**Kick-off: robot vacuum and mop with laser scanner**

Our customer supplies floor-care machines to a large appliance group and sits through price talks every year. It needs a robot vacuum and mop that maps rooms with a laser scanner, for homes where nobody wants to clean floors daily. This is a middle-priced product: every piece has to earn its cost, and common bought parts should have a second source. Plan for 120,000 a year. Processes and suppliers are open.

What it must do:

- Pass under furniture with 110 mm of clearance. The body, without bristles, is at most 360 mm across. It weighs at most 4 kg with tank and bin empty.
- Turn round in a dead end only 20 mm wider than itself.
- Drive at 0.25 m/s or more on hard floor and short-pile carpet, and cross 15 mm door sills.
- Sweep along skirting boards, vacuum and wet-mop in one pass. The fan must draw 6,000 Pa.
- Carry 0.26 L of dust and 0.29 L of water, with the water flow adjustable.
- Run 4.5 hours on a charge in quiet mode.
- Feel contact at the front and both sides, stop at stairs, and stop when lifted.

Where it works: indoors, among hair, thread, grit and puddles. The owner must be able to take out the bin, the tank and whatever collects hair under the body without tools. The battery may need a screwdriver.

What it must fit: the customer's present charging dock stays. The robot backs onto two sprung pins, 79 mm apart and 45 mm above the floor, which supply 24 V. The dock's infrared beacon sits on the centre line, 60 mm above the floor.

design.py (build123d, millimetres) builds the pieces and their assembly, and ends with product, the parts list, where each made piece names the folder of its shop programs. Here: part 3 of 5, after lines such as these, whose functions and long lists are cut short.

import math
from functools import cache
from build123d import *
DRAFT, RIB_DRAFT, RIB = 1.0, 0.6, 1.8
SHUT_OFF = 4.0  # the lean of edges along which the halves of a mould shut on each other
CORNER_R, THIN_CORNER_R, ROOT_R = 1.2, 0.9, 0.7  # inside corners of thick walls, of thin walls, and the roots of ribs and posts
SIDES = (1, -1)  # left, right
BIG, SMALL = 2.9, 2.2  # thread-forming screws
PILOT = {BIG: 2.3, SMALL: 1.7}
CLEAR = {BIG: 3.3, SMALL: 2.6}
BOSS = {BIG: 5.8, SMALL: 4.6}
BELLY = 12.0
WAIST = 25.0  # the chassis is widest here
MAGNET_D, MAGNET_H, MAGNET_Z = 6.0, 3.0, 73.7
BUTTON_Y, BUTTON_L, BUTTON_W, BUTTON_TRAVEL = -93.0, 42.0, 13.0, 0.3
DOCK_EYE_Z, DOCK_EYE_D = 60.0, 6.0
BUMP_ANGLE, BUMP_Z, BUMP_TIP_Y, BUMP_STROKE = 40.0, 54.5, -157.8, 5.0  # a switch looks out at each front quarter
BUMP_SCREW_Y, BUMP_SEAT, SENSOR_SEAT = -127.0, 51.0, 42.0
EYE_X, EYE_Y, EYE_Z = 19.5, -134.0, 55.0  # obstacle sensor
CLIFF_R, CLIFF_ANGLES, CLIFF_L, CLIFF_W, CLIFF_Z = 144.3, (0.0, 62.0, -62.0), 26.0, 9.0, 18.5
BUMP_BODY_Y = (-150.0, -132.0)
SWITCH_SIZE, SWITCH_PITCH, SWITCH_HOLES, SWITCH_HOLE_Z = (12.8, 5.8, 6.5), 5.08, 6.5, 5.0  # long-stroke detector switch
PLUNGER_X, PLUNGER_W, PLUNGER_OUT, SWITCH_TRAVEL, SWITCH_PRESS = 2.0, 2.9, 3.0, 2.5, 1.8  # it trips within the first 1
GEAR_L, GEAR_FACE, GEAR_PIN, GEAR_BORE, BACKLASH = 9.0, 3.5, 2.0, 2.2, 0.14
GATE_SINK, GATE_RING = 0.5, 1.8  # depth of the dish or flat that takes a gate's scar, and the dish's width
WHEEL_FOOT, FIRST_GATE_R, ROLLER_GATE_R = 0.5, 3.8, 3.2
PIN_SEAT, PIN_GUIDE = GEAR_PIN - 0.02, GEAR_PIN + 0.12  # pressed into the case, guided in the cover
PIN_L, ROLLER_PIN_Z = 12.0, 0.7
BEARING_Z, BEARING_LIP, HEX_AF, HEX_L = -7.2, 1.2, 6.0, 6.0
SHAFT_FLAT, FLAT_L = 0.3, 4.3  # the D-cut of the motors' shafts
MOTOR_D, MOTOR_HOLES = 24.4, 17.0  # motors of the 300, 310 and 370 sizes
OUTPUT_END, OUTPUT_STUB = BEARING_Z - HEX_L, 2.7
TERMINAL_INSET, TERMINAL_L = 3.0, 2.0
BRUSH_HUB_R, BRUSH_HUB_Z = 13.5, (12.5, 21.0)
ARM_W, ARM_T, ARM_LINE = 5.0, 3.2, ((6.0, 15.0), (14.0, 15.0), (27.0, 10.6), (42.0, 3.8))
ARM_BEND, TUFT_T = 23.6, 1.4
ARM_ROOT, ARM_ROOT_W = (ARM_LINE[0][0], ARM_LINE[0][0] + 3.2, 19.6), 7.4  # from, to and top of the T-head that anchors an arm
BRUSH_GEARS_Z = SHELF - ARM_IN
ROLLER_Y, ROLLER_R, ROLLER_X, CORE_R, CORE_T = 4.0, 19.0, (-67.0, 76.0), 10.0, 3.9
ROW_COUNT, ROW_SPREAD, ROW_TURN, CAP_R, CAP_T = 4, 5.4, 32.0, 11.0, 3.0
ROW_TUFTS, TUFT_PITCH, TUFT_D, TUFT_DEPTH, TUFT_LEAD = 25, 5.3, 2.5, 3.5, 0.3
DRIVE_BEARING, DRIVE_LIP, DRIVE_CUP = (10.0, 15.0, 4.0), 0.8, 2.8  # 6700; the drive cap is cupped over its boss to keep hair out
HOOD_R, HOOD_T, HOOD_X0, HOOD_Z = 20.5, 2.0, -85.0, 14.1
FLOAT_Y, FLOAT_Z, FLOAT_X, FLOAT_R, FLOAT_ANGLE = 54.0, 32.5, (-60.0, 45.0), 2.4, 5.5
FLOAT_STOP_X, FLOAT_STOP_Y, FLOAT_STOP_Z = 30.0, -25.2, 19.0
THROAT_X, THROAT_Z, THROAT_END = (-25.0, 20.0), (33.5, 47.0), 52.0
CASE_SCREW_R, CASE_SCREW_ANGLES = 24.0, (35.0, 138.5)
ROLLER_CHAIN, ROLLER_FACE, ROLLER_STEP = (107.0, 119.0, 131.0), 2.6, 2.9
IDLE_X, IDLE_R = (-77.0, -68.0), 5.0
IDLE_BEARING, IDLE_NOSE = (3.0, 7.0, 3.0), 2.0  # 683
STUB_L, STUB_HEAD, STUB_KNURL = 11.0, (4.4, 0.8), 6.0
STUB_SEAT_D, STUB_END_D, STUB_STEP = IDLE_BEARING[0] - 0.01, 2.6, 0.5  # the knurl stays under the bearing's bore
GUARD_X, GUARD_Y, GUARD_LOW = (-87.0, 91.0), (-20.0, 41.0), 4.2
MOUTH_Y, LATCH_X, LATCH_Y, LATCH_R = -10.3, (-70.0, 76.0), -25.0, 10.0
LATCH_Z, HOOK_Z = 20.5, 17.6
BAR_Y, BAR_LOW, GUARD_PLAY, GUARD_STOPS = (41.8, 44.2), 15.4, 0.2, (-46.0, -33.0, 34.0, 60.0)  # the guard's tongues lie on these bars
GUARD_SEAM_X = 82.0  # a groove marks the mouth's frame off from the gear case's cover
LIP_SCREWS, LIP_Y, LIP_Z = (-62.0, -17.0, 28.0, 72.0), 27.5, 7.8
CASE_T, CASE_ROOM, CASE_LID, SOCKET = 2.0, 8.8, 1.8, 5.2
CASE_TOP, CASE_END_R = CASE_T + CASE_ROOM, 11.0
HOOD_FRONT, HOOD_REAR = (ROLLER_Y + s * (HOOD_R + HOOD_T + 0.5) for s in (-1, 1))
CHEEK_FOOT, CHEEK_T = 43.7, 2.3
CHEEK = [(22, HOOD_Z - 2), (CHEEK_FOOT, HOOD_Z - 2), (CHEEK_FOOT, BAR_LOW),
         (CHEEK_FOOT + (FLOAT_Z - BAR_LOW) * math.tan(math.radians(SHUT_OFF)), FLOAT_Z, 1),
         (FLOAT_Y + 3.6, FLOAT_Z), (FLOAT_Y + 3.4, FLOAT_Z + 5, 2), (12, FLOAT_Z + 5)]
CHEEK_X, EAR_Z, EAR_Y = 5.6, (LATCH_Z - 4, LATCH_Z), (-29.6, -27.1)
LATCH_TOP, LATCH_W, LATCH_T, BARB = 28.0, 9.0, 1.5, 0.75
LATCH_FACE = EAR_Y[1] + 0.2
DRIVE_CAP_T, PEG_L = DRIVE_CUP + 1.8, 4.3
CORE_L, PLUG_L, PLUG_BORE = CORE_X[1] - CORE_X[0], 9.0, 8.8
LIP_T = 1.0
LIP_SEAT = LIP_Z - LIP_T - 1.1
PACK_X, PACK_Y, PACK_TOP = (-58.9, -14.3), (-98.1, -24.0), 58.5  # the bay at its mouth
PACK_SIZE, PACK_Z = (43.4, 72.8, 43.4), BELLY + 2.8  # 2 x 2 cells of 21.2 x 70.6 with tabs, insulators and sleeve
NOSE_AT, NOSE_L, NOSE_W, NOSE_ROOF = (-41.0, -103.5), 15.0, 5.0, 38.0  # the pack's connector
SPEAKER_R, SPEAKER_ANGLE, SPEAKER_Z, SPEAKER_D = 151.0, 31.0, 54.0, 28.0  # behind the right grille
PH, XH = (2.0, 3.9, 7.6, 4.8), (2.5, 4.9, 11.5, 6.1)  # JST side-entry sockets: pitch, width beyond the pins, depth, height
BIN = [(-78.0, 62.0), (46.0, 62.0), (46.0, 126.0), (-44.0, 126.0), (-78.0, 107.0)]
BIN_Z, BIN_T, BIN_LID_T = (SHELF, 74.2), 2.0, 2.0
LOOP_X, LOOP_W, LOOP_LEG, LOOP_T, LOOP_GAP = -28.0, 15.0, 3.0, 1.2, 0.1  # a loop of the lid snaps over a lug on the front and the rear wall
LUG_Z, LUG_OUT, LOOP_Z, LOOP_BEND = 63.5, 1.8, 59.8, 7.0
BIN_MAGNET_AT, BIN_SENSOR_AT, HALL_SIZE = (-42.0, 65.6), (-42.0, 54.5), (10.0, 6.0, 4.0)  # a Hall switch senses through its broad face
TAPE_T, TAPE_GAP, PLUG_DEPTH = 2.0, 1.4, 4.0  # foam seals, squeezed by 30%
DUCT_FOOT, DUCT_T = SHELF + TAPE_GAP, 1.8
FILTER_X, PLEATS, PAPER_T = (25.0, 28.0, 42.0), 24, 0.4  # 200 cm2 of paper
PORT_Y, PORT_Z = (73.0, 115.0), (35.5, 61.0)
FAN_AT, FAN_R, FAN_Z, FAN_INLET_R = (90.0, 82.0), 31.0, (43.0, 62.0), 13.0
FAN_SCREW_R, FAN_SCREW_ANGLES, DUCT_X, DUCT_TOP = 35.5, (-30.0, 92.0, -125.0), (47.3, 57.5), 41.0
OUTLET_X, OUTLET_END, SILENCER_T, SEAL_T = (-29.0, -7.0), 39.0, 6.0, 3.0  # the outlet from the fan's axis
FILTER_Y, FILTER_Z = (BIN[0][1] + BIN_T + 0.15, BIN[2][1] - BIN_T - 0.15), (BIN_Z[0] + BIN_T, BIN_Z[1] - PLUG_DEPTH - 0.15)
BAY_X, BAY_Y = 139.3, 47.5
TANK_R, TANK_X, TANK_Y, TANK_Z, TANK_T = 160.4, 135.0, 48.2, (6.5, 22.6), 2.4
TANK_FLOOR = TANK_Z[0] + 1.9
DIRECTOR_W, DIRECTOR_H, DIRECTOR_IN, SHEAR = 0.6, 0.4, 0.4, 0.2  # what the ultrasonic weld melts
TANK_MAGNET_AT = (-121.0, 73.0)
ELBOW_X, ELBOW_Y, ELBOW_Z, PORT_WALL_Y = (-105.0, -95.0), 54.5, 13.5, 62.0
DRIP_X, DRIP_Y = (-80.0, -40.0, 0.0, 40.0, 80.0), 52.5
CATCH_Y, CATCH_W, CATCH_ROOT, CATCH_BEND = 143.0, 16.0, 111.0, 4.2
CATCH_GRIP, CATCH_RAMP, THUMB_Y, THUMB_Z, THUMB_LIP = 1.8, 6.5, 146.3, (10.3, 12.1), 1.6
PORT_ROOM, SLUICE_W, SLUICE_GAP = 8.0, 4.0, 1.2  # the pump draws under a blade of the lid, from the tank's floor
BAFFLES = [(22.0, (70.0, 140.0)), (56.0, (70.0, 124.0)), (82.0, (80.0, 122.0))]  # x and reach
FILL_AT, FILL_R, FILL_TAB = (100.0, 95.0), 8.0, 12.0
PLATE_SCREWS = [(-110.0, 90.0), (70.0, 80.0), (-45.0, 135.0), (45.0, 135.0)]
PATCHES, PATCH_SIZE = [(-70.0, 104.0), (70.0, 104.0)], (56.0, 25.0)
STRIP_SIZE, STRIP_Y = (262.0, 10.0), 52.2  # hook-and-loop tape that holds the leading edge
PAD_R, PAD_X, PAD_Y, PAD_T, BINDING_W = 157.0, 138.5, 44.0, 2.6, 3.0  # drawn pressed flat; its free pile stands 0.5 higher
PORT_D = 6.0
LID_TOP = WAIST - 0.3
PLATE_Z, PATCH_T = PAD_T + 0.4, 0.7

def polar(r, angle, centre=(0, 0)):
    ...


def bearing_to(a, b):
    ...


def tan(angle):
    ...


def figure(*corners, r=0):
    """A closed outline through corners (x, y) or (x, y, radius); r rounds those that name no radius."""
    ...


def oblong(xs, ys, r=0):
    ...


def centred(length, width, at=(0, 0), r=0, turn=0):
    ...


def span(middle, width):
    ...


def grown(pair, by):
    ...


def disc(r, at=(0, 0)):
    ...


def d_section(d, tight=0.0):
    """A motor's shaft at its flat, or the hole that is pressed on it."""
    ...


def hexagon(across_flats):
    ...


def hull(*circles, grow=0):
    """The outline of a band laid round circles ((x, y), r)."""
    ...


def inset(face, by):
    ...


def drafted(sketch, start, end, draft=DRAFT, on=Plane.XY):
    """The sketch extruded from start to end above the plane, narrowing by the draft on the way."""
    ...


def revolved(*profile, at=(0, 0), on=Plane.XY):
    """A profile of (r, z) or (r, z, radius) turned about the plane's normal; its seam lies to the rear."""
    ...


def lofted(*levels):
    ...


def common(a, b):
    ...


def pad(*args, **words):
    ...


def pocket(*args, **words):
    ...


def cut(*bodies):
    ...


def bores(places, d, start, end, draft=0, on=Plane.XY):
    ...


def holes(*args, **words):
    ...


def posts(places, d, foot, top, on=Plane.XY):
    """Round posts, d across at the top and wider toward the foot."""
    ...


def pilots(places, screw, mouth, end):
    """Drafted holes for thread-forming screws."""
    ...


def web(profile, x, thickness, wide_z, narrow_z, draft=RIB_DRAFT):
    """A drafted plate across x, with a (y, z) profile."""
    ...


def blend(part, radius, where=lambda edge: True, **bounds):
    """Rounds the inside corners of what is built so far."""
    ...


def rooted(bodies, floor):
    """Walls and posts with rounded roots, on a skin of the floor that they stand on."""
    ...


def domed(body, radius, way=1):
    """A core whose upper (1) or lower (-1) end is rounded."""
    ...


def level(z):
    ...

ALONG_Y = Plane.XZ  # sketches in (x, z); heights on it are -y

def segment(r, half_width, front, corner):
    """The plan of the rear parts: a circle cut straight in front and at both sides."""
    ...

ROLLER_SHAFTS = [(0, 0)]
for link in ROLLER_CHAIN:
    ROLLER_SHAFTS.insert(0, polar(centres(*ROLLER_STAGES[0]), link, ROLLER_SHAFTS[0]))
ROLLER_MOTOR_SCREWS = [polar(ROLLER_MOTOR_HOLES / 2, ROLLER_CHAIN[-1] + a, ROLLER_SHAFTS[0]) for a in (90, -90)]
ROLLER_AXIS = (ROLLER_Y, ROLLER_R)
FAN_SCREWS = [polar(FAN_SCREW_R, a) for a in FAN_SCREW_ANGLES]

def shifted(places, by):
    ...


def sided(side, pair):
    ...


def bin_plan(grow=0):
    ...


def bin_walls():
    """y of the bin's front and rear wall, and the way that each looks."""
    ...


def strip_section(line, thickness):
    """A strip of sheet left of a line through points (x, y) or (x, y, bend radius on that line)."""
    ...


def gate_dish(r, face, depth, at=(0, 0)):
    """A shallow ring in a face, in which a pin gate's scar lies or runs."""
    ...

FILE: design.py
def make_brush_hub():
    (low, high), end, face = BRUSH_HUB_Z, BRUSH_GEARS_Z + OUTPUT_END, BRUSH_GEARS_Z + BEARING_Z
    seat = ARM_LINE[0][1] - ARM_T / 2
    with BuildPart() as part:
        add(revolved((0, low), (BRUSH_HUB_R - 0.2, low, 2.5), (BRUSH_HUB_R, high), (BRUSH_HUB_R - 1.7, high), (BRUSH_HUB_R - 1.9, low + 2),
                     (0, low + 2)))
        posts([(0, 0)], 8.8, low + 1, face)
        for k in range(3):
            turn = Rot(0, 0, 120 * k)
            add(common(turn * drafted(oblong((0, BRUSH_HUB_R), span(0, ARM_ROOT_W + 2.6)), low + 1.5, high - 0.5, RIB_DRAFT),
                       drafted(disc(BRUSH_HUB_R - 1.2), low, high, 0)))
        for k in range(3):
            turn = Rot(0, 0, 120 * k)
            cut(turn * drafted(oblong((ARM_ROOT[0], ARM_ROOT[1] + 0.05), span(0, ARM_ROOT_W - 0.3)), seat, high + 1, -RIB_DRAFT))
            cut(turn * drafted(oblong((ARM_ROOT[1], BRUSH_HUB_R + 2), span(0, ARM_W - 0.2)), seat, high + 1, -RIB_DRAFT))
            cut(turn * drafted(oblong((BRUSH_HUB_R - 0.7, BRUSH_HUB_R + 2), span(0, ARM_W - 0.1)), seat, high + 1, -SHUT_OFF))
            cut(turn * drafted(figure((9, -0.6), (BRUSH_HUB_R + 1, -2.2), (BRUSH_HUB_R + 1, 2.2), (9, 0.6)), low - 1, seat + 0.1, 0))
        pocket(hexagon(HEX_AF - 0.25), face, end, RIB_DRAFT)
        holes([(0, 0)], 6.0, low, end - 2)
        holes([(0, 0)], CLEAR[BIG], end - 2, end)
    return part.part


def arm_strip(thickness):
    """A band along the middle line of a brush arm, in (r, z)."""
    turns = [bearing_to(a, b) for a, b in zip(ARM_LINE, ARM_LINE[1:])]
    line = [(*polar(thickness / 2 / math.cos(math.radians(b - a) / 2), (a + b) / 2 - 90, at), ARM_BEND - thickness / 2)
            for at, a, b in zip(ARM_LINE, turns[:1] + turns, turns + turns[-1:])]
    return strip_section([line[0][:2], *line[1:-1], line[-1][:2]], thickness)


def tuft_root():
    """The part of a tuft that runs through its arm, in (r, z)."""
    return arm_strip(TUFT_T)


def make_brush_arm(socket=True):
    """In (r, z), about its middle plane."""
    with BuildPart() as part:
        for s in SIDES:
            pad(arm_strip(ARM_T), 0, s * ARM_W / 2)
            pad(oblong(ARM_ROOT[:2], (ARM_LINE[0][1] - ARM_T / 2, ARM_ROOT[2])), 0, s * ARM_ROOT_W / 2)
        if socket:
            pocket(tuft_root(), -1.6, 1.6, 0)
    return part.part


# ---------------------------------------------------------------- main roller

def hood_section(r, low):
    """An arch over the roller, in (y, z), on drafted legs."""
    flare = (ROLLER_R - low) * tan(1.5)
    with BuildSketch() as sketch:
        with BuildLine():
            ThreePointArc((ROLLER_Y + r, ROLLER_R), (ROLLER_Y, ROLLER_R + r), (ROLLER_Y - r, ROLLER_R))
            Polyline((ROLLER_Y - r, ROLLER_R), (ROLLER_Y - r - flare, low), (ROLLER_Y + r + flare, low), (ROLLER_Y + r, ROLLER_R))
        make_face()
    return sketch.face()


CASE_SCREWS = [polar(CASE_SCREW_R, a) for a in CASE_SCREW_ANGLES]


def under(y, way, z, r=0):
    """The room under what juts from the hood's rim at y, up to z; the parting climbs its leaning side."""
    return figure((y - way * tan(SHUT_OFF), HOOD_Z - 1), (y + way * (z - HOOD_Z) * tan(SHUT_OFF), z, r), (y + way * 40, z), (y + way * 40, HOOD_Z - 1))


@cache
def roller_hood_blank():
    """The hood without the holes that run across the pull."""
    outer, end = HOOD_R + HOOD_T, ROLLER_X[1]
    with BuildPart() as part:
        add(common(drafted(hood_section(outer, HOOD_Z), HOOD_X0, end, 0, Plane.YZ), drafted(oblong((HOOD_X0, 99), (-40, 40)), HOOD_Z, 50)))
        # The throat, on a wall that runs down to the rim, and the cheeks of the rear brackets
        low, high = grown(THROAT_Z, HOOD_T)
        neck = figure((-2, HOOD_Z), (THROAT_END, HOOD_Z), (THROAT_END, low), (THROAT_END - 0.2, high), (-1.4, high))
        add(web(neck, sum(THROAT_X) / 2, THROAT_X[1] - THROAT_X[0] + 2 * HOOD_T + 0.5, HOOD_Z, high))
        add([web(figure(*CHEEK), x + s * CHEEK_X, CHEEK_T, HOOD_Z, 40) for x in FLOAT_X for s in SIDES])
        blend(part, THIN_CORNER_R)
        pocket(under(HOOD_REAR + 0.1, 1, low, THIN_CORNER_R), *grown(THROAT_X, 5), 0, Plane.YZ)
        for y, z in shifted(CASE_SCREWS, ROLLER_AXIS):
            boss = figure((y - 2.5, ROLLER_R), (y + 2.5, ROLLER_R), (y + 2.3, z + 2.3, 2.2), (y - 2.3, z + 2.3, 2.2))
            add(common(drafted(boss, end - 9, end, 0, Plane.YZ), drafted(oblong((end - 8, 99), (-40, 40)), HOOD_Z, 50)))
        # Rear brackets with the trunnions and the bars that the guard's tongues lie on
        for x in FLOAT_X:
            pocket(under(HOOD_REAR, 1, BAR_LOW), *span(x, 3 * CHEEK_X), 0, Plane.YZ)
            pad(disc(FLOAT_R, (FLOAT_Y, FLOAT_Z)), x - CHEEK_X, x + CHEEK_X, 0, Plane.YZ)
            pad(oblong(span(x, 2 * CHEEK_X), (BAR_Y[0], CHEEK_FOOT)), BAR_LOW, HOOK_Z)
        # Front ears for the latches, and the lug that rests on the chassis
        for x in LATCH_X:
            near, bend, far, root = x - 9.4, x - 7, x + 5, ROLLER_Y - HOOD_R - 1
            pad(figure((near, root), (near, EAR_Y[0]), (far, EAR_Y[0]), (far, EAR_Y[1]), (bend, EAR_Y[1]), (bend, root)), HOOD_Z, EAR_Z[1])
            pocket(under(HOOD_FRONT, -1, EAR_Z[0]), *span(x, 30), 0, Plane.YZ)
        pad(oblong(span(FLOAT_STOP_X, 12), (-26, ROLLER_Y - HOOD_R - 1)), HOOD_Z, FLOAT_STOP_Z + 2.5)
        pocket(under(HOOD_FRONT, -1, FLOAT_STOP_Z), *span(FLOAT_STOP_X, 20), 0, Plane.YZ)
        # The room for the roller, the ramp to the throat, and the cradle of the idle end
        cut(common(drafted(hood_section(HOOD_R, HOOD_Z), HOOD_X0, end, 0, Plane.YZ), drafted(oblong((HOOD_X0 + HOOD_T, 99), (-40, 40)), HOOD_Z, 50)))
        cradle = IDLE_X[0] + 2.6
        add(web(hood_section(HOOD_R + 1, HOOD_Z), cradle, 2.0, 42, HOOD_Z))
        blend(part, THIN_CORNER_R, x=(HOOD_X0, cradle + 2), y=span(ROLLER_Y, 2 * HOOD_R + 1))
        ramp = drafted(oblong(THROAT_X, (0.2, HOOD_REAR - HOOD_T)), HOOD_Z, THROAT_Z[1] - 0.5, RIB_DRAFT)
        cut(ramp.fillet(THIN_CORNER_R, [e for e in ramp.edges() if e.center().Z > HOOD_Z + 1 and e.center().Y < HOOD_REAR - HOOD_T - 1]))
        pocket(figure((ROLLER_Y - IDLE_R - 0.3, HOOD_Z - 1), (ROLLER_Y + IDLE_R + 0.3, HOOD_Z - 1),
                      (ROLLER_Y + IDLE_R + 0.1, ROLLER_R + IDLE_R + 0.1, IDLE_R), (ROLLER_Y - IDLE_R - 0.1, ROLLER_R + IDLE_R + 0.1, IDLE_R)),
               cradle - 2, cradle + 2, 0, Plane.YZ)
    return part.part


def throat():
    return drafted(oblong(THROAT_X, THROAT_Z, 1), -THROAT_END, -HOOD_REAR + 2 * HOOD_T, RIB_DRAFT, ALONG_Y)


def case_pilots():
    return bores(shifted(CASE_SCREWS, ROLLER_AXIS), PILOT[SMALL], ROLLER_X[1], ROLLER_X[1] - 6.4, on=Plane.YZ)


def make_roller_hood():
    with BuildPart() as part:
        add(roller_hood_blank())
        cut(throat(), *case_pilots())
    return part.part


def roller_case_plan(grow=0):
    return hull((ROLLER_SHAFTS[0], 13.0), (ROLLER_SHAFTS[1], 11.2), (ROLLER_SHAFTS[2], 11.2), ((0, 0), CASE_END_R), grow=grow)


CASE_LID_SCREWS = [polar(14.6, ROLLER_CHAIN[-1] + 35, ROLLER_SHAFTS[0]), polar(13.4, 0, ROLLER_SHAFTS[1]), polar(13.4, 185)]


def make_roller_case():
    """Closes the hood's end; in (y, z) from the roller's axis."""
    with BuildPart() as part:
        pad(Pos(-ROLLER_Y, -ROLLER_R) * hood_section(HOOD_R + HOOD_T, HOOD_Z), 0, CASE_T, 0)
        pad(disc(2.9, CASE_SCREWS[0]), 0, CASE_T, 0)
        pad(roller_case_plan(), 0, CASE_TOP, RIB_DRAFT)
        posts(CASE_LID_SCREWS, BOSS[SMALL], 0, CASE_TOP)
        pocket(roller_case_plan(-1.5), CASE_TOP, CASE_T, RIB_DRAFT)
        posts([ROLLER_SHAFTS[1]], 4.4, CASE_T - 0.5, CASE_T + ROLLER_STEP)
        pilots(CASE_LID_SCREWS, SMALL, CASE_TOP, CASE_T + 1)
        outer, seat = DRIVE_BEARING[1] / 2, CASE_T - DRIVE_BEARING[2]
        end = seat - DRIVE_LIP
        posts([(0, 0)], DRIVE_BEARING[1] + 3, 0.5, end)
        cut(revolved((0, end), (outer - 0.9, end), (outer - 0.9, seat), (outer - 0.02, seat), (outer - 0.02, CASE_T - 0.3), (outer + 0.2, CASE_T),
                     (0, CASE_T)))
        holes(ROLLER_SHAFTS[:1], 10.25, 0, CASE_T)
        holes(ROLLER_SHAFTS[1:3], PIN_SEAT, ROLLER_PIN_Z, CASE_T + ROLLER_STEP)
        holes(ROLLER_MOTOR_SCREWS, 2.8, 0, CASE_T)
        holes(CASE_SCREWS, CLEAR[SMALL], 0, CASE_T)
    return part.part


def make_roller_case_lid():
    with BuildPart() as part:
        pad(roller_case_plan(-0.1), CASE_TOP, CASE_TOP + CASE_LID)
        add([drafted(disc(2.6, at), CASE_TOP, CASE_TOP + CASE_LID) for at in CASE_LID_SCREWS])
        posts([ROLLER_SHAFTS[2]], 4.4, CASE_TOP + 0.5, CASE_TOP - ROLLER_STEP)
        posts(ROLLER_SHAFTS[1:3], 4.4, CASE_TOP + 0.5, ROLLER_PIN_Z + PIN_L + 1)
        cut(gate_dish(ROLLER_GATE_R + 0.1, CASE_TOP, GATE_SINK, ROLLER_SHAFTS[1]))
        holes([(0, 0)], 5.05, CASE_TOP, CASE_TOP + CASE_LID)
        holes(ROLLER_SHAFTS[1:3], PIN_GUIDE, 0, ROLLER_PIN_Z + PIN_L + 0.1)
        holes(CASE_LID_SCREWS, CLEAR[SMALL], CASE_TOP, CASE_TOP + CASE_LID)
    return part.part


def tuft_places():
    """Chevrons whose ends lead, so that they gather dirt to the throat; a tuft's height runs outward, and its x along the core."""
    half, places = ROW_TUFTS // 2, []
    for row in range(ROW_COUNT):  # the tufts of a row stand parallel, as one slide forms their holes
        for k in range(-half, half + 1):
            aside = ROW_SPREAD * (2 * abs(k) / half - 1)
            sunk = ROLLER_R - math.sqrt(ROLLER_R**2 - (abs(aside) + 0.8) ** 2)
            places.append(Rot(0, 0, 360 * row / ROW_COUNT) * Pos(-sunk, aside, k * TUFT_PITCH) * Rot(0, 90, 0))
    return places


def roller_core_blank():
    """The tube, without the holes for its tufts."""
    with BuildPart() as part:
        Cylinder(CORE_R, CORE_L)
        for s in SIDES:
            holes([(0, 0)], 2 * (CORE_R - CORE_T + 0.04), s * CORE_L / 2, 0, RIB_DRAFT)
    return part.part


def tuft_holes():
    hole = drafted(disc(TUFT_D / 2), CORE_R - TUFT_DEPTH, CORE_R + 1, -RIB_DRAFT)
    return [place * hole for place in tuft_places()]


def make_roller_core():
    with BuildPart() as part:
        add(roller_core_blank())
        cut(*tuft_holes())
        chamfer(part.faces().sort_by(SortBy.AREA)[-1].edges().filter_by(GeomType.BSPLINE), TUFT_LEAD)
    return part.part


def roller_cap(flange):
    """A flange from 0 outward, with room for the core's gate scar, and a plug that is solvent-bonded into the core."""
    r = CORE_R - CORE_T
    groove = (CORE_R - 0.4, 0), (CORE_R - 0.6, GATE_SINK, 0.6), (r + 0.01, GATE_SINK, GATE_SINK)
    return revolved((0, flange), (CAP_R - 0.08, flange, 0.6), (CAP_R, 0), *groove, (r - 0.09, -PLUG_L + 0.6), (r - 0.6, -PLUG_L), (0, -PLUG_L))


def make_roller_drive_cap():
    web_top = DRIVE_CAP_T - DRIVE_CUP
    with BuildPart() as part:
        add(roller_cap(DRIVE_CAP_T))
        holes([(0, 0)], DRIVE_BEARING[1] + 3.8, web_top, DRIVE_CAP_T, -DRAFT)
        pad(centred(SOCKET - 0.25, SOCKET - 0.25, r=0.8), web_top, web_top + PEG_L, RIB_DRAFT)
        holes([(0, 0)], PLUG_BORE, -PLUG_L, -0.2, DRAFT)
        holes([(0, 0)], 2.0, -0.2, web_top + PEG_L - 1.5, DRAFT)
    return part.part


def make_roller_idle_cap():
    with BuildPart() as part:
        add(roller_cap(CAP_T))
        holes([(0, 0)], PLUG_BORE, -PLUG_L, 0.4, DRAFT)
        posts([(0, 0)], 5.6, 1, -5.4)
        tip, ring = CAP_T + IDLE_NOSE, STUB_HEAD[0] / 2 - 0.1
        add(revolved((0, CAP_T - 0.5), (3.2, CAP_T - 0.5), (3.0, tip - 0.4), (ring, tip), (0, tip)))  # bears on the inner ring only
        bore = STUB_END_D / 2 - 0.02  # the axle's knurl bites in here
        cut(revolved((0, tip), (STUB_SEAT_D / 2 + 0.05, tip), (bore, tip - STUB_STEP - 0.2), (bore, -3.6), (0, -3.6)))
    return part.part


def stub_shank():
    """(r, z) from the head to the point: the bearing's seat, a step, and the end that is knurled."""
    seat, end, width = STUB_SEAT_D / 2, STUB_END_D / 2, IDLE_BEARING[2]
    return [(seat, 0), (seat, -width), (end, -width - STUB_STEP), (end, 0.3 - STUB_L), (end - 0.3, -STUB_L), (0, -STUB_L)]


def make_stub_axle():
    """Its head keeps the idle bearing on."""
    head, high = STUB_HEAD
    with BuildPart() as part:
        add(revolved((0, high), (head / 2, high, 0.2), (head / 2, 0), *stub_shank()))
    return part.part


def make_roller_bearing_cup():
    length = IDLE_X[1] - IDLE_X[0]
    with BuildPart() as part:
        add(revolved((0, length), (IDLE_R - 0.1, length, 0.6), (IDLE_R, 0), (3.75, 0), (3.455, 0.4), (3.455, 4), (2.7, 4), (2.6, length - 2),
                     (0, length - 2)))
    return part.part


# The front is a ramp of 41 degrees, on which an edge lifts the hood up to a friction of 0.5.
TROUGH = [(oblong((-74.8, GUARD_X[1] - 0.2), (GUARD_Y[0] + 0.2, 35.9), 1.5), BELLY),
          (oblong((-72.5, GUARD_X[1] - 0.4), (MOUTH_Y - 0.6, 34.5), 1.5), GUARD_LOW)]


@cache
def roller_guard_blank():
    """The guard without the barbs of its latches."""
    top, shelf_y = BELLY + 2, 22.0
    with BuildPart() as part:
        pad(oblong(GUARD_X, GUARD_Y, 1.5), top, BELLY)
        add(lofted(*TROUGH))
        cut(lofted((oblong((-73.2, GUARD_X[1] - 1.9), (-16.4, 34.2)), top), (oblong((-70.8, GUARD_X[1] - 2.1), (MOUTH_Y - 0.5, 32.9)), GUARD_LOW + 1.8)))
        blend(part, ROOT_R, z=level(GUARD_LOW + 1.8))
        # Shelf for the lip, and the mouth
        pad(oblong(grown(ROLLER_X, 1.8), (shelf_y, 34.4)), GUARD_LOW + 1, LIP_Z + 1.8)
        blend(part, ROOT_R, z=level(LIP_Z + 1.8))
        # Walls under the hood's rear rim and the gear case's plate shut the suction chamber
        rim, end = ROLLER_Y + HOOD_R, ROLLER_X[1]
        pad(oblong((-72.4, end + CASE_T), (rim, rim + HOOD_T + 0.6)), GUARD_LOW + 1, top)
        blend(part, ROOT_R, lambda edge: edge.length > 100, y=span(rim + 1, 4), z=level(LIP_Z + 1.8))
        pad(oblong((-73.6, -72), (rim + 0.2, rim + HOOD_T + 0.4)), BELLY - 2, top)
        ends = figure((MOUTH_Y - 0.6, GUARD_LOW + 1), (rim + 1, GUARD_LOW + 1), (rim + 1, top), (-17.6, top))
        add(web(ends - disc(CASE_END_R + 0.2, ROLLER_AXIS), end + CASE_T / 2 + 0.05, CASE_T - 0.1, top - 10, top + 1))
        for x in GUARD_STOPS:  # ribs behind that rim take a push from the rear
            y = rim + HOOD_T + 0.1 + GUARD_PLAY
            add(web(figure((y, LIP_Z + 1), (34.6, LIP_Z + 1), (34.6, top), (y + 2, top + 2.4), (y + 0.5, top + 2.4), (y + 0.05, top + 1.6)), x, 1.6,
                    LIP_Z, top + 3))
        posts([(x, LIP_Y) for x in LIP_SCREWS], BOSS[SMALL], LIP_Z + 1.3, top - 0.2)
        holes([(x, LIP_Y) for x in LIP_SCREWS], PILOT[SMALL], LIP_Z, top)
        pocket(oblong(ROLLER_X, (MOUTH_Y, 32.6)), GUARD_LOW, LIP_Z)
        pocket(oblong(span(GUARD_SEAM_X, 0.8), (GUARD_Y[0], GUARD_Y[1])), GUARD_LOW - 0.1, GUARD_LOW + 0.4, 20)
        # Thrust wall for the roller's idle end
        pad(oblong((IDLE_X[0] - 2.2, IDLE_X[0] - 0.3), span(ROLLER_Y, 9)), top - 0.5, ROLLER_R + 2)
        # Rigid tongues at the rear, whose roots take a push from ahead, and the folded latches in front
        for x in FLOAT_X:
            y, tip = GUARD_Y[1], BAR_Y[1] - 0.1
            add(web(figure((y - 2.4, top - 0.5), (y - 0.3, top - 0.5), (y, top), (BAR_Y[0] - GUARD_PLAY, HOOK_Z + 0.1), (tip, HOOK_Z + 0.1),
                           (tip - 0.1, HOOK_Z + 1.4), (y + 1, HOOK_Z + 2.4), (y - 1.6, HOOK_Z + 2.4)), x, 8, top - 0.5, 30))
        for x in LATCH_X:
            y, t = GUARD_Y[0], LATCH_T
            fold = figure((y + 0.3, BELLY), (y + 0.1, LATCH_TOP, 3), (LATCH_FACE + 0.15, LATCH_TOP, 3), (LATCH_FACE, BELLY), (LATCH_FACE + t, BELLY),
                          (LATCH_FACE + t + 0.15, LATCH_TOP - t, 1.5), (y - t + 0.1, LATCH_TOP - t, 1.5), (y - t + 0.3, BELLY))
            add(web(fold, x, LATCH_W, BELLY, 30, 3))
            pad(oblong(span(x, LATCH_W - 0.6), (LATCH_FACE - 4, LATCH_FACE + 0.5), 0.4), BELLY, BELLY + 2)
    return part.part


def make_roller_guard():
    y = LATCH_FACE
    with BuildPart() as part:
        add(roller_guard_blank())
        for x in LATCH_X:
            pad(figure((y + 0.6, LATCH_Z + 0.1), (y - 0.2 - BARB, LATCH_Z + 0.15), (y - 0.2 - BARB, LATCH_Z + 0.7), (y + 0.6, LATCH_Z + 3.6)),
                *span(x, LATCH_W - 2), 0, Plane.YZ)
    return part.part


def make_guard_lip():
    low = LIP_Z - LIP_T
    with BuildPart() as part:
        pad(figure((32.2, low), (32.2, LIP_Z), (21.6, LIP_Z), (16.2, 1.6), (17, 0.9), (22.1, low)), *grown(ROLLER_X, -0.4), 0, Plane.YZ)
        holes([(x, LIP_Y) for x in LIP_SCREWS], CLEAR[SMALL], low, LIP_Z)
    return part.part


def make_lip_bar():
    with BuildPart() as part:
        pad(oblong(grown(ROLLER_X, -0.4), (22.6, 32.2), 0.5), LIP_Z - LIP_T, GUARD_LOW - 0.4)
        holes([(x, LIP_Y) for x in LIP_SCREWS], CLEAR[SMALL], LIP_SEAT, LIP_Z)
        holes([(x, LIP_Y) for x in LIP_SCREWS], 4.6, GUARD_LOW - 1, LIP_SEAT)
        for x in (-44.5, 56.5):
            pocket(centred(21, 6, (x, LIP_Y - 0.3)), GUARD_LOW - 0.4, GUARD_LOW + 0.6)
    return part.part


def make_bellows():
    """A sleeve on the hood's throat, with a shoulder on its end and a flared lip that bears on the bin; its height runs rearward."""
    reach = BIN[0][1] - THROAT_END + 1.1
    ring = lambda grow: oblong(grown(sided(-1, THROAT_X), grow), grown(THROAT_Z, grow), max(grow - 1.4, 0.3))
    middle = sum(THROAT_Z) / 2
    lean = Pos(0, middle) * Rot(-1.3, 0, 0) * Pos(0, -middle)  # the lip's top closes in as the hood floats up
    with BuildPart() as part:
        add(lofted((ring(HOOD_T + 1.2), -4), (ring(HOOD_T + 1.3), 4), (lean * ring(HOOD_T + 1.8), reach)))
        cut(lofted((ring(HOOD_T - 0.3), -4), (ring(HOOD_T - 0.35), 0)), drafted(ring(0.3), 0, 1.2, 0),
            lofted((ring(HOOD_T - 0.1), 1.2), (ring(HOOD_T), 4), (lean * ring(HOOD_T + 0.9), reach)))
    return part.part


# ---------------------------------------------------------------- bin and fan duct

def bin_room(grow=0):
    return drafted(bin_plan(grow - BIN_T), BIN_Z[1], BIN_Z[0] + BIN_T - grow)


FLAP_X, FLAP_Z, FLAP_T = grown(THROAT_X, 6), (THROAT_Z[0] - 2, 58.0, BIN_Z[1] - 4.1), 1.0
BIN_FRONT = Pos(0, BIN[0][1] + BIN_T, BIN_Z[1]) * Rot(DRAFT, 0, 0) * Pos(0, 0, -BIN_Z[1])  # the inside of its front wall
FLAP_PLANE = Plane(BIN_FRONT * ALONG_Y.location)


@cache
def dust_bin_blank():
    """The bin without its two ports."""
    front = BIN[0][1] + BIN_T
    with BuildPart() as part:
        pad(bin_plan(), BIN_Z[1], BIN_Z[0])
        cut(domed(bin_room(), THIN_CORNER_R, -1), drafted(bin_plan(0.5 - BIN_T), BIN_Z[1], BIN_Z[1] - 1.2, 30))
        ends = (front - 1, front + 4.5), (BIN[2][1] - BIN_T - 4.5, BIN[2][1])
        guides = [oblong((FILTER_X[0] - 1.8, FILTER_X[0] - 0.4), ends[1]), *(oblong((FILTER_X[2] + 0.4, BIN[1][0]), ys) for ys in ends)]
        room = bin_room(0.8)
        add([common(drafted(g, BIN_Z[1] - 5, BIN_Z[0], -0.5), room) for g in guides])
        for s, x in zip((-1, 1), FLAP_X):  # tapered grooves that pinch the flap's shoulders
            block = drafted(oblong(sorted((x + s * 1.6, x - s * 3.2)), (front - 1, front + 3.2)), FLAP_Z[2], BIN_Z[0], -0.5)
            add(common(block, room))
            cut(common(bin_room(), drafted(oblong(sorted((x, x - s * 6)), (front - 1, front + FLAP_T - 0.1)), FLAP_Z[1], FLAP_Z[2] + 1, -RIB_DRAFT)))
        for y, way in bin_walls():  # ramped lugs for the lid's loops
            lug = [(-1, BIN_Z[1] - 0.5), (0, BIN_Z[1]), (LUG_OUT, LUG_Z + 1), (LUG_OUT - 0.05, LUG_Z), (-1, LUG_Z)]
            add(web(figure(*[(y + way * out, z) for out, z in lug]), LOOP_X, LOOP_W - 2 * LOOP_LEG - 1, BIN_Z[1] + 1, LUG_Z - 1))
        # A slot from below takes the magnet that shows that the bin is in
        add(common(drafted(centred(MAGNET_D + 3.2, MAGNET_H + 3, BIN_MAGNET_AT, 1), BIN_Z[0] + 1, BIN_Z[0] + MAGNET_D + 1.8), room))
        pocket(centred(MAGNET_D + 0.1, MAGNET_H + 0.1, BIN_MAGNET_AT), BIN_Z[0] + MAGNET_D + 0.2, BIN_Z[0], -RIB_DRAFT)
    return part.part


def bin_ports():
    return [drafted(oblong(THROAT_X, THROAT_Z, 2), -BIN[0][1] + 1, -BIN[0][1] - 4, DRAFT, ALONG_Y),
            drafted(oblong(PORT_Y, PORT_Z, 3), BIN[1][0] + 1, BIN[1][0] - 4, DRAFT, Plane.YZ)]


def make_dust_bin():
    with BuildPart() as part:
        add(dust_bin_blank())
        cut(*bin_ports())
    return part.part


def make_bin_lid():
    rim, grip = BIN_Z[1], (-22, 94)
    with BuildPart() as part:
        pad(bin_plan(), rim, rim + BIN_LID_T)
        pad(bin_plan(-BIN_T - TAPE_GAP), rim, rim - PLUG_DEPTH)
        pocket(inset(figure(*BIN), BIN_T + TAPE_GAP + 1.5), rim - PLUG_DEPTH, rim)
        pad(oblong(span(sum(FILTER_X[1:]) / 2, 1.5), grown(FILTER_Y, -2)), rim + 0.5, rim - PLUG_DEPTH)  # bears on the filter's seal
        wells = [oblong(span(grip[0], 30), sorted((grip[1] + s * 1, grip[1] + s * 19.6)), 7.5) for s in SIDES]  # for the fingers
        add([drafted(inset(well, -1.8), rim + 0.5, rim - 11) for well in wells])
        blend(part, ROOT_R, z=level(rim))
        cut(*[domed(drafted(well, rim + BIN_LID_T, rim - 9), THIN_CORNER_R, -1) for well in wells])
        on_leg = lambda z, out=0: (LOOP_GAP + out + (rim - z) * tan(SHUT_OFF), z)  # the halves shut along the legs, which therefore splay
        for y, way in bin_walls():  # each loop: two legs, and a bar under the bin's lug with a lip for a fingertip
            top = rim + BIN_LID_T
            leg = [(-1, rim), on_leg(rim), on_leg(LOOP_Z), on_leg(LOOP_Z, LOOP_T), on_leg(top - 0.8, LOOP_T), on_leg(top, LOOP_T - 0.8), (-1, top)]
            bar = [on_leg(LOOP_Z), on_leg(LOOP_Z, LOOP_T + 0.7), on_leg(LOOP_Z + 1.2, LOOP_T + 0.7), on_leg(LUG_Z - 0.1, LOOP_T), on_leg(LUG_Z - 0.1)]
            place = lambda corners: figure(*[(y + way * out, z) for out, z in corners])
            add([web(place(leg), LOOP_X + s * (LOOP_W - LOOP_LEG) / 2, LOOP_LEG, LOOP_Z - 1, top + 1) for s in SIDES])
            add(web(place(bar), LOOP_X, LOOP_W - LOOP_LEG, LOOP_Z - 1, top))
    return part.part


def make_lid_seal():
    """Foam tape round the lid's plug."""
    rim = BIN_Z[1]
    with BuildPart() as part:
        pad(bin_plan(TAPE_T - TAPE_GAP - BIN_T), rim, rim - PLUG_DEPTH)
        pocket(bin_plan(-BIN_T - TAPE_GAP), rim, rim - PLUG_DEPTH)
    return part.part


def make_inlet_flap():
    (x0, x1), (low, shoulder, top) = grown(FLAP_X, 0.25), FLAP_Z
    with BuildPart() as part:
        pad(figure((x0 + 4.5, low), (x1 - 4.5, low), (x1 - 4.5, shoulder), (x1, shoulder), (x1, top), (x0, top), (x0, shoulder), (x0 + 4.5, shoulder),
                   r=1), 0, -FLAP_T, 0, FLAP_PLANE)
    return part.part


def filter_outline(grow=0, ys=FILTER_Y):
    """In (y, z); it narrows downward as the bin does."""
    (y0, y1), (low, high) = grown(ys, grow), grown(FILTER_Z, grow)
    lean = (high - low) * tan(DRAFT)
    return figure((y0 + lean, low), (y1 - lean, low), (y1, high), (y0, high), r=2)


FILTER_INSET = TAPE_GAP - 0.1


def make_filter_seal():
    with BuildPart() as part:
        pad(filter_outline(TAPE_T - FILTER_INSET), *FILTER_X[1:], 0, Plane.YZ)
        pocket(filter_outline(-FILTER_INSET), *FILTER_X[1:], 0, Plane.YZ)
    return part.part


def make_prefilter():
    """Cut oversize, so that it stays between the flap's groove and the rear wall when the bin is tipped out."""
    with BuildPart() as part:
        pad(filter_outline(0.6, (FILTER_Y[0] + 3.4, FILTER_Y[1])), 0, FILTER_X[1] - FILTER_X[0], 0)
    return part.part


def duct_plans(by=0, corner=0.8):
    """Tower, tunnel and the lobes that slip over the chassis' bosses, so far inside their rim."""
    ys = grown(PORT_Y, 5.5)
    tunnel = hull(((DUCT_X[0] + 5, ys[0] + 5), 4), ((DUCT_X[0] + 5, ys[1] - 5), 4), (FAN_AT, FAN_R - 5), grow=-by)
    lobes = [hull((at, 5.8), (polar(FAN_R - 12, angle, FAN_AT), 6.2), grow=-by)
             for angle, at in zip(FAN_SCREW_ANGLES, shifted(FAN_SCREWS, FAN_AT))]
    return oblong(grown(DUCT_X, -by), grown(ys, -by), max(2 - by, corner)), tunnel, *lobes


@cache
def fan_duct_blank():
    """The duct without its port."""
    with BuildPart() as part:
        tower, tunnel, *lobes = duct_plans()
        tower = drafted(tower, DUCT_FOOT, PORT_Z[1] + 5.5)
        add([tower, common(rooted([tower], DUCT_TOP), drafted(tunnel, DUCT_FOOT, DUCT_TOP + 1))])
        add([drafted(plan, DUCT_FOOT, DUCT_TOP) for plan in (tunnel, *lobes)])
        blend(part, THIN_CORNER_R, x=(DUCT_X[1] + 2, 200))
        for k, plan in enumerate(duct_plans(DUCT_T, 1.7)):
            cut(domed(drafted(plan, DUCT_FOOT, DUCT_TOP - 2 if k else PORT_Z[1] + 5.5 - DUCT_T), ROOT_R if k > 1 else THIN_CORNER_R))
        holes([FAN_AT], 2 * FAN_INLET_R, DUCT_TOP - 2, DUCT_TOP)
        holes(shifted(FAN_SCREWS, FAN_AT), CLEAR[BIG], DUCT_TOP - 2, DUCT_TOP)
    return part.part


def duct_port():
    return drafted(oblong(PORT_Y, PORT_Z, 3), DUCT_X[0] - 1, DUCT_X[0] + 2.9, DRAFT, Plane.YZ)


def make_fan_duct():
    with BuildPart() as part:
        add(fan_duct_blank())
        cut(duct_port())
    return part.part


def make_duct_seal():
    """Lies between the duct's rim and the chassis' shelf."""
    with BuildPart() as part:
        for plan in duct_plans(-1):
            pad(plan, 0, TAPE_T, 0)
        for plan in duct_plans(DUCT_T + 0.2):
            pocket(plan, 0, TAPE_T, 0)
    return part.part


def make_port_seal():
    with BuildPart() as part:
        pad(oblong(grown(PORT_Y, 3.5), grown(PORT_Z, 3.5), 4), 0, SEAL_T, 0)
        pocket(oblong(PORT_Y, PORT_Z, 3), 0, SEAL_T, 0)
    return part.part


def make_fan_seal():
    with BuildPart() as part:
        pad(disc(FAN_INLET_R + 6), 0, SEAL_T, 0)
        pocket(disc(FAN_INLET_R), 0, SEAL_T, 0)
    return part.part


def volute(by=0):
    return hull(((1, -1), FAN_R - 1.5 - by), ((-1.2, 0.5), FAN_R - 1.3 - by))


def make_fan_jacket():
    """A rubber cap that is stretched over the fan and deadens it."""
    low, top = FAN_Z[0] + 5, FAN_Z[1]
    with BuildPart() as part:
        pad(volute(-2.6), low, top + 2.6)
        fillet(part.faces().sort_by(Axis.Z)[-1].edges(), 2.5)
        pocket(volute(0.1), low, top, RIB_DRAFT)
        holes([(0, 0)], 36, top, top + 2.6, -DRAFT)
        pocket(oblong((-45, OUTLET_X[1] + 0.6), (-14, 45)), top + 3, low - 1, -SHUT_OFF)
    return part.part


def make_silencer():
    """Coarse reticulated foam, which the exhaust blows through."""
    with BuildPart() as part:
        pad(centred(OUTLET_X[1] - OUTLET_X[0] + 4, FAN_Z[1] - FAN_Z[0] + 4, r=1), 0, SILENCER_T, 0)
    return part.part


# ---------------------------------------------------------------- tank and mop

def tank_plan(by=0):
    """The tank's outline, so far inside its rim, with the notch for the elbows."""
    with BuildSketch() as sketch:
        add(segment(TANK_R - by, TANK_X - by, TANK_Y + by, 3))
        add(oblong(grown(ELBOW_X, 7 + by), (0, PORT_WALL_Y + by), 1 + by), mode=Mode.SUBTRACT)
    return sketch.face()


def catch_bay(grow=0):
    return oblong(span(0, CATCH_W + 5 + 2 * grow), (CATCH_ROOT - grow, TANK_R + 10), 2 + grow)


def gallery(grow=0):
    """The channel from the return port to the drip holes."""
    x, y, t = ELBOW_X[1], PORT_WALL_Y + TANK_T, TANK_T
    side, front = ELBOW_X[1] + 7 + t, TANK_Y + t
    return inset(figure((x - 4, y), (side, y), (side, front), (DRIP_X[-1] + 5, front), (DRIP_X[-1] + 5, 2 * DRIP_Y - front),
                        (side + 4, 2 * DRIP_Y - front), (side + 4, y + PORT_ROOM), (x - 4, y + PORT_ROOM)), -grow or 1e-3)


def suction_well(grow=0):
    """The room round the pump's inlet; water enters it only along the floor."""
    y = PORT_WALL_Y + TANK_T
    return oblong(grown((ELBOW_X[0] - 4.2, ELBOW_X[1] - 5.35), grow), grown((y, y + PORT_ROOM), grow))


def sluice(grow=0):
    """A wedge-shaped gap in the well's rear wall, from the floor up."""
    return drafted(centred(SLUICE_W + 2 * grow, 5, (ELBOW_X[0], PORT_WALL_Y + TANK_T + PORT_ROOM + 0.7)), TANK_FLOOR, LID_TOP, -3)

def energy_director():
    """A ridge on every wall that parts the water from the air, the gallery or the well. It is drawn unmelted, in the lid"""
    near, far, low, high = DIRECTOR_IN, DIRECTOR_IN + DIRECTOR_W, TANK_Z[1], TANK_Z[1] + DIRECTOR_H
    outside = tank_plan(TANK_T - far) - catch_bay(1.7 - far)
    room = tank_plan(TANK_T - near) - catch_bay(1.7 - near) - gallery(far) - suction_well(far)
    rooms = [max(room.faces(), key=lambda face: face.area), gallery(near), suction_well(near)]
    return drafted(outside, low, high, 30) - [drafted(plan, low, high, -30) for plan in rooms]


@cache
def tank_blank():
    """The tank without its two ports."""
    low, high = TANK_Z
    floor = TANK_FLOOR
    with BuildPart() as part:
        pad(tank_plan(), high, low)
        pocket(tank_plan(TANK_T), high, floor)
        # Walls round the gallery, the suction well and the catch's bay, blind bosses for the mop plate
        inside = drafted(tank_plan(TANK_T / 2), high, low + 0.5)
        add([common(drafted(wall, high, low + 0.5, -DRAFT), inside) for wall in (gallery(1.4), suction_well(1.4), catch_bay(1.7))])
        add([drafted(oblong(span(s * x, 1.4), ys), high, floor - 0.5, -RIB_DRAFT) for x, ys in BAFFLES for s in SIDES])
        posts(PLATE_SCREWS, BOSS[SMALL], floor - 0.5, low + 7.6)
        pocket(gallery(0.05), high, floor)
        pocket(suction_well(0.05), high, floor)
        cut(common(drafted(catch_bay(), high, floor), drafted(disc(TANK_R - TANK_T), high, floor)))
        blend(part, THIN_CORNER_R)
        add(energy_director())
        cut(sluice())
        pocket(oblong(span(0, CATCH_W + 2), (THUMB_Y - 4, TANK_R + 5), 1), low, high + 1, -SHUT_OFF)  # a finger reaches the catch here
        holes(PLATE_SCREWS, PILOT[SMALL], low, low + 6.2)
        holes([(x, DRIP_Y) for x in DRIP_X], 1.4, low, floor)
    return part.part


def tank_ports():
    return bores([(x, ELBOW_Z) for x in ELBOW_X], PORT_D, -PORT_WALL_Y + 1, -PORT_WALL_Y - TANK_T - 0.5, on=ALONG_Y)


def make_water_tank():
    with BuildPart() as part:
        add(tank_blank())
        cut(*tank_ports())
    return part.part


def make_tank_lid():
    low, slot = TANK_Z[1], CATCH_W / 2
    with BuildPart() as part:
        pad(segment(TANK_R + 0.3, BAY_X - 0.5, TANK_Y, 2), low, LID_TOP)
        pocket(oblong(grown(ELBOW_X, 7), (0, PORT_WALL_Y), 1), LID_TOP, low)
        for s in SIDES:  # bevels that find the bay's mouth
            pocket(figure((s * (TANK_X - 1), TANK_Y - 1), (s * (BAY_X + 1), TANK_Y - 1), (s * (BAY_X + 1), TANK_Y + 10)), LID_TOP, low, -DRAFT)
        for s in SIDES:  # slots that free the catch
            pocket(oblong(sided(s, (slot, slot + 2)), (CATCH_ROOT, TANK_R + 5), 0.9), LID_TOP, low, 0)
        barb, start, (under, ledge) = WAIST + CATCH_GRIP, CATCH_Y - CATCH_RAMP, THUMB_Z
        add(web(figure((start, LID_TOP - 0.5), (CATCH_Y, LID_TOP - 0.5), (CATCH_Y - 0.05, barb), (CATCH_Y - 0.7, barb), (start, LID_TOP)),
                0, CATCH_W - 2, LID_TOP - 1, 30))
        pocket(oblong(span(0, CATCH_W + 2), (THUMB_Y, TANK_R + 5)), LID_TOP, low, 0)
        add(web(figure((THUMB_Y - 1.9, low + 0.5), (THUMB_Y, low + 0.5), (THUMB_Y, low), (THUMB_Y + 0.4, ledge), (TANK_R - 2.4, ledge),
                       (TANK_R - 2.3, ledge + THUMB_LIP), (TANK_R - 1.2, ledge + THUMB_LIP), (TANK_R, ledge), (TANK_R - 0.1, under),
                       (THUMB_Y - 1.5, under)), 0, CATCH_W - 1, low + 1, under - 1))  # a fingertip presses this ledge down and pulls on its lip
        wall = PORT_WALL_Y + TANK_T + PORT_ROOM
        blade = drafted(oblong(span(ELBOW_X[0], 20), (wall - 0.05, wall + 1.5)), low + 0.5, TANK_FLOOR + SLUICE_GAP, RIB_DRAFT)
        add(common(sluice(SHEAR), blade))  # its edges weld as a shear joint
        posts([TANK_MAGNET_AT], MAGNET_D + 3.2, low + 0.5, LID_TOP - MAGNET_H - 1.7)
        holes([TANK_MAGNET_AT], MAGNET_D + 0.1, LID_TOP, LID_TOP - MAGNET_H - 0.1)
        # A tongue that locates the lid for welding
        tongue = drafted(tank_plan(TANK_T), low + 0.2, low - 1.6, 8) - drafted(tank_plan(TANK_T + 1.8), low + 0.2, low - 1.6, -DRAFT)
        add([common(tongue, drafted(oblong(sided(s, (slot + 8, 170)), (PORT_WALL_Y + 15, 170)), low + 1, low - 2)) for s in SIDES])
        well = lambda grow: hull((FILL_AT, FILL_R + 3.7), ((FILL_AT[0], FILL_AT[1] - FILL_TAB - 3), 7), grow=grow)  # for the plug and its tab
        pad(well(1.8), low + 0.5, low - 2.5)
        pocket(well(0), LID_TOP, low - 0.5)
        holes([FILL_AT], 2 * FILL_R, low - 2.5, low)
    return part.part


def make_fill_plug():
    with BuildPart() as part:
        add(revolved((0, 2), (FILL_R + 3, 2, 0.6), (FILL_R + 3.05, 0.8), (FILL_R + 3, 0), (FILL_R + 0.25, 0), (FILL_R + 0.2, -3.4),
                     (FILL_R - 0.5, -4.4),
                     (FILL_R - 1.6, -4.4), (FILL_R - 1.8, 0.2), (0, 0.2)))
        pad(hull(((0, -FILL_R), 4), ((0, -FILL_TAB - 1), 4)), 0.8, 2, 0)
        holes([(0, 0)], 1.3, 0, 2)  # vent
    return part.part


def make_mop_plate():
    top = TANK_Z[0]
    plan = lambda by: segment(PAD_R + 0.8 - by, PAD_X - 0.5 - by, PAD_Y + 1.5 + by, 4)
    with BuildPart() as part:
        pad(plan(0), top, PLATE_Z, 4)
        pocket(plan(2.2), top, PLATE_Z + 2.5)
        posts(PLATE_SCREWS, 7.4, PLATE_Z + 1, top)
        posts([(x, DRIP_Y) for x in DRIP_X], 6.0, PLATE_Z + 1, top)
        for y in (70, 92, 118):
            pad(oblong(span(0, 160), span(y, 1.3)), PLATE_Z + 1, top)
        holes(PLATE_SCREWS, 4.6, PLATE_Z, PLATE_Z + 2)
        holes(PLATE_SCREWS, CLEAR[SMALL], PLATE_Z, top)
        holes([(x, DRIP_Y) for x in DRIP_X], 3.0, PLATE_Z, top)
        for (length, width), at in [*((PATCH_SIZE, at) for at in PATCHES), (STRIP_SIZE, (0, STRIP_Y))]:
            pocket(centred(length + 0.6, width + 0.6, at), PLATE_Z, PAD_T + 2 * PATCH_T - 0.3)
    return part.part


def pad_plan(by=0):
    with BuildSketch() as sketch:
        add(segment(PAD_R - by, PAD_X - by, PAD_Y + by, 7 - by))
        fillet(sketch.vertices().filter_by_position(Axis.Y, PAD_Y + 12, PAD_R - 10), 40 - by)
    return sketch.face()


def make_mop_pad():
    with BuildPart() as part:
        pad(pad_plan(BINDING_W), 0, PAD_T, 0)
    return part.part


# ---------------------------------------------------------------- bought parts, to their catalogue sizes

def pan_screw(d, length, head, height, point):
    with BuildPart() as part:
        tip = [(0.1 * d, -length), (d / 2, -length + 0.8 * d)] if point else [(0.38 * d, -length), (d / 2, -length + 0.12 * d)]
        add(revolved((0, -length), *tip, (d / 2, 0), (head / 2, 0), (head / 2, 0.5 * height), (0.32 * head, height), (0, height)))
        for turn in (0, 90):
            pocket(centred(0.52 * head, 0.13 * head, turn=turn), height, 0.45 * height, 0)
    return part.part


def make_tapping_screw(d=BIG, length=9.5):
    return pan_screw(d, length, 1.9 * d, 0.83 * d, True)


def make_machine_screw(d=3.0, length=4.0):
    return pan_screw(d, length, min(2 * d, 5.6), 0.8 * d, False)


def make_pin(d=GEAR_PIN, length=PIN_L):
    with BuildPart() as part:
        pad(disc(d / 2), 0, length, 0)
        chamfer(part.edges().filter_by(GeomType.CIRCLE), d / 10)
    return part.part


def make_ring(bore=4.0, outside=8.0, length=3.0):
    with BuildPart() as part:
        pad(disc(outside / 2), 0, length, 0)
        if bore:
            pocket(disc(bore / 2), 0, length, 0)
    return part.part


def bearing_rings(bore, outside, width):
    race = bore + 0.32 * (outside - bore)
    return make_ring(bore, race, width), make_ring(race + 0.1, outside, width)


def make_e_clip():
    with BuildPart() as part:
        add(make_ring(3.2, 7.0, 0.6))
        pocket(figure((0, -1.35), (1, -1.35), (4, -2.2), (4, 2.2), (1, 1.35), (0, 1.35)), 0, 0.6, 0)
    return part.part


def make_motor_case(d=MOTOR_D, length=30.8, shaft=2.0, nose=(6.4, 1.7), screws=(3.0, MOTOR_HOLES)):
    """The front face is at 0 and the shaft points up."""
    with BuildPart() as part:
        add(revolved((0, -length), (d / 2, -length, 0.6), (d / 2, 0, 1.0), (nose[0] / 2, 0), (nose[0] / 2, nose[1]), (0, nose[1])))
        holes([(0, 0)], shaft + 0.06, -length, nose[1])
        holes([(s * screws[1] / 2, 0) for s in SIDES], screws[0], 0, -3)
        for s in SIDES:  # terminals
            pad(centred(2, 0.5, (0, s * (d / 2 - TERMINAL_INSET))), -length, -length - TERMINAL_L, 0)
    return part.part


def make_motor_rotor(d=2.0, behind=30.0, out=7.0):
    with BuildPart() as part:
        pad(disc(d / 2), -behind, out - FLAT_L, 0)
        pad(d_section(d), out - FLAT_L, out, 0)
    return part.part


def make_encoder_board():
    with BuildPart() as part:
        add(make_ring(5, 22, 1.2))
        pad(centred(3, 4, (8.6, 0)), 0, -3.4, 0)  # Hall sensor
        pad(centred(3.4, 10, (-8.2, 0)), 0, -4.5, 0)  # keyed socket
    return part.part


def make_drop_switch():
    """Its plunger stands out below z = 0."""
    length, width, high = SWITCH_SIZE
    with BuildPart() as part:
        pad(centred(length, width), 0, high, 0)
        pocket(centred(1.3, PLUNGER_W + 0.1, (PLUNGER_X, 0)), 0, 3.5, 0)
        holes([(s * SWITCH_HOLES / 2, SWITCH_HOLE_Z) for s in SIDES], 2.0, -width, width, on=ALONG_Y)
        for k in (-1, 0, 1):  # terminals: common, normally open, normally closed
            pad(centred(0.5, 0.9, (k * SWITCH_PITCH, 0)), high, high + 2, 0)
    return part.part


def make_drop_plunger():
    with BuildPart() as part:
        pad(centred(1.2, PLUNGER_W, (PLUNGER_X, 0)), -PLUNGER_OUT, 3.5 - SWITCH_TRAVEL, 0)
    return part.part


def make_bump_switch():
    with BuildPart() as part:
        pad(oblong(span(0, 7), BUMP_BODY_Y, 0.6), BUMP_SEAT, BUMP_Z + 3.5, 0)
        pad(oblong(span(0, 7), (BUMP_BODY_Y[1] - 1, BUMP_SCREW_Y + 3.5)), BUMP_SEAT, BUMP_SEAT + 2, 0)
        holes([(0, BUMP_SCREW_Y)], CLEAR[BIG], BUMP_SEAT, BUMP_SEAT + 2)
        holes([(0, BUMP_Z)], 3.1, -BUMP_BODY_Y[0], -BUMP_BODY_Y[0] - 7 - BUMP_STROKE, on=ALONG_Y)
    return part.part


def make_bump_plunger():
    with BuildPart() as part:
        root = -BUMP_BODY_Y[0] - 7
        add(revolved((0, root), (1.5, root), (1.5, -BUMP_TIP_Y, 1.2), (0, -BUMP_TIP_Y), at=(0, BUMP_Z), on=ALONG_Y))
    return part.part


def make_hall_switch():
    with BuildPart() as part:
        pad(centred(*HALL_SIZE[:2], r=0.5), 0, HALL_SIZE[2], 0)
    return part.part


def make_obstacle_sensor():
    with BuildPart() as part:
        pad(oblong(span(0, 32), (-147, -131), 1.5), EYE_Z - 6, EYE_Z + 6, 0)
        for s in SIDES:
            pad(oblong(sided(s, (14, 16)), span(EYE_Y, 6)), SENSOR_SEAT, EYE_Z - 6, 0)
            pad(oblong(sided(s, (14, EYE_X + 3.5)), span(EYE_Y, 6)), SENSOR_SEAT, SENSOR_SEAT + 2, 0)
            pad(disc(3.5, (s * 9, EYE_Z)), 147, 149, 0, ALONG_Y)
        holes([(s * EYE_X, EYE_Y) for s in SIDES], CLEAR[BIG], SENSOR_SEAT, SENSOR_SEAT + 2)
    return part.part


def make_wall_sensor():
    with BuildPart() as part:
        pad(oblong((-7, -3.2), span(0, 18), 1), 0, EYE_Z + 5 - SENSOR_SEAT, 0)
        pad(oblong((-5, 3.5), span(0, 7)), 0, 2, 0)
        for s in SIDES:
            pad(disc(2.2, (s * 4.5, EYE_Z - SENSOR_SEAT)), -7, -8.2, 0, Plane.YZ)
        holes([(0, 0)], CLEAR[BIG], 0, 2)
    return part.part


def make_drop_sensor():
    with BuildPart() as part:
        pad(centred(CLIFF_L - 4.7, CLIFF_W - 3.7, r=0.8), 0, WAIST - CLIFF_Z - 2, -RIB_DRAFT)
    return part.part


def make_dock_sensor():
    with BuildPart() as part:
        add(revolved((0, 3.8), (DOCK_EYE_D / 2 - 0.04, 3.8, 1.2), (DOCK_EYE_D / 2 - 0.04, 0), (4.5, 0), (4.5, -5), (0, -5)))
    return part.part


def make_tact_switch():
    with BuildPart() as part:
        pad(centred(6, 6), 0, 3.4, 0)
        holes([(0, 0)], 3.6, 3.4, 3.4 - 1 - BUTTON_TRAVEL)
    return part.part


def make_speaker():
    with BuildPart() as part:
        r = SPEAKER_D / 2
        add(revolved((0, -4.5), (7, -4.5), (7, -2), (r - 1.5, 0), (r, 0), (r, 2.5), (r - 1.5, 2.5), (5, 1), (0, 1.8)))
    return part.part


def make_battery_pack():
    """Its protection board lies in the groove between the upper cells."""
    (width, length, height), x, y = PACK_SIZE, sum(PACK_X) / 2, sum(PACK_Y) / 2
    with BuildPart() as part:
        pad(oblong(span(x, width), (PACK_Z, PACK_Z + height), 10.5), *span(-y, length), 0, ALONG_Y)
        fillet(part.faces().filter_by(Axis.Y).edges(), 1)
        pad(oblong(span(NOSE_AT[0], NOSE_L + 2), (NOSE_AT[1] - 3, PACK_Y[0] + 2)), NOSE_ROOF - 16, NOSE_ROOF - 6, 0)
        pad(centred(NOSE_L - 2.4, NOSE_W - 2, NOSE_AT), NOSE_ROOF - 6, NOSE_ROOF - 1, 0)  # keyed plug
        pad(centred(14, 40, (x, y), 3), PACK_Z - 0.5, PACK_Z, 0)  # pull tab, folded flat
    return part.part


def make_battery_receptacle():
    with BuildPart() as part:
        pad(centred(NOSE_L, NOSE_W), -6, 6, 0)
        pad(centred(NOSE_L + 3, NOSE_W + 1.4), -1.5, 0, 0)
        pocket(centred(NOSE_L - 2.3, NOSE_W - 1.9), -6, -0.8, 0)
        for s in SIDES:  # snap ears
            end = s * NOSE_L / 2
            pad(figure((end, 2.45), (end + s * 0.55, 2.45), (end, 5.5)), -NOSE_W / 2, NOSE_W / 2, 0, ALONG_Y)
            pocket(figure((end, 0), (end, 0.5), (end - s * 0.7, 0.5), (end - s * 0.7, 5.2), (end - s * 1.5, 5.2), (end - s * 1.5, 0)),
                   -NOSE_W / 2, NOSE_W / 2, 0, ALONG_Y)
    return part.part


def socket_width(series, ways):
    return series[0] * (ways - 1) + series[1]


def make_socket(series=PH, ways=2):
    """Its mouth faces +x from x = 0."""
    (depth, height), width = series[2:], socket_width(series, ways)
    with BuildPart() as part:
        pad(oblong((-depth, 0), span(0, width)), 0, height, 0)
        pocket(oblong((-4.8, 0), span(0, width - 1.2)), 0.6, height - 0.6, 0)
        pocket(oblong((-4.8, 0), span(0, width - 3.4)), height - 0.6, height, 0)  # key
    return part.part
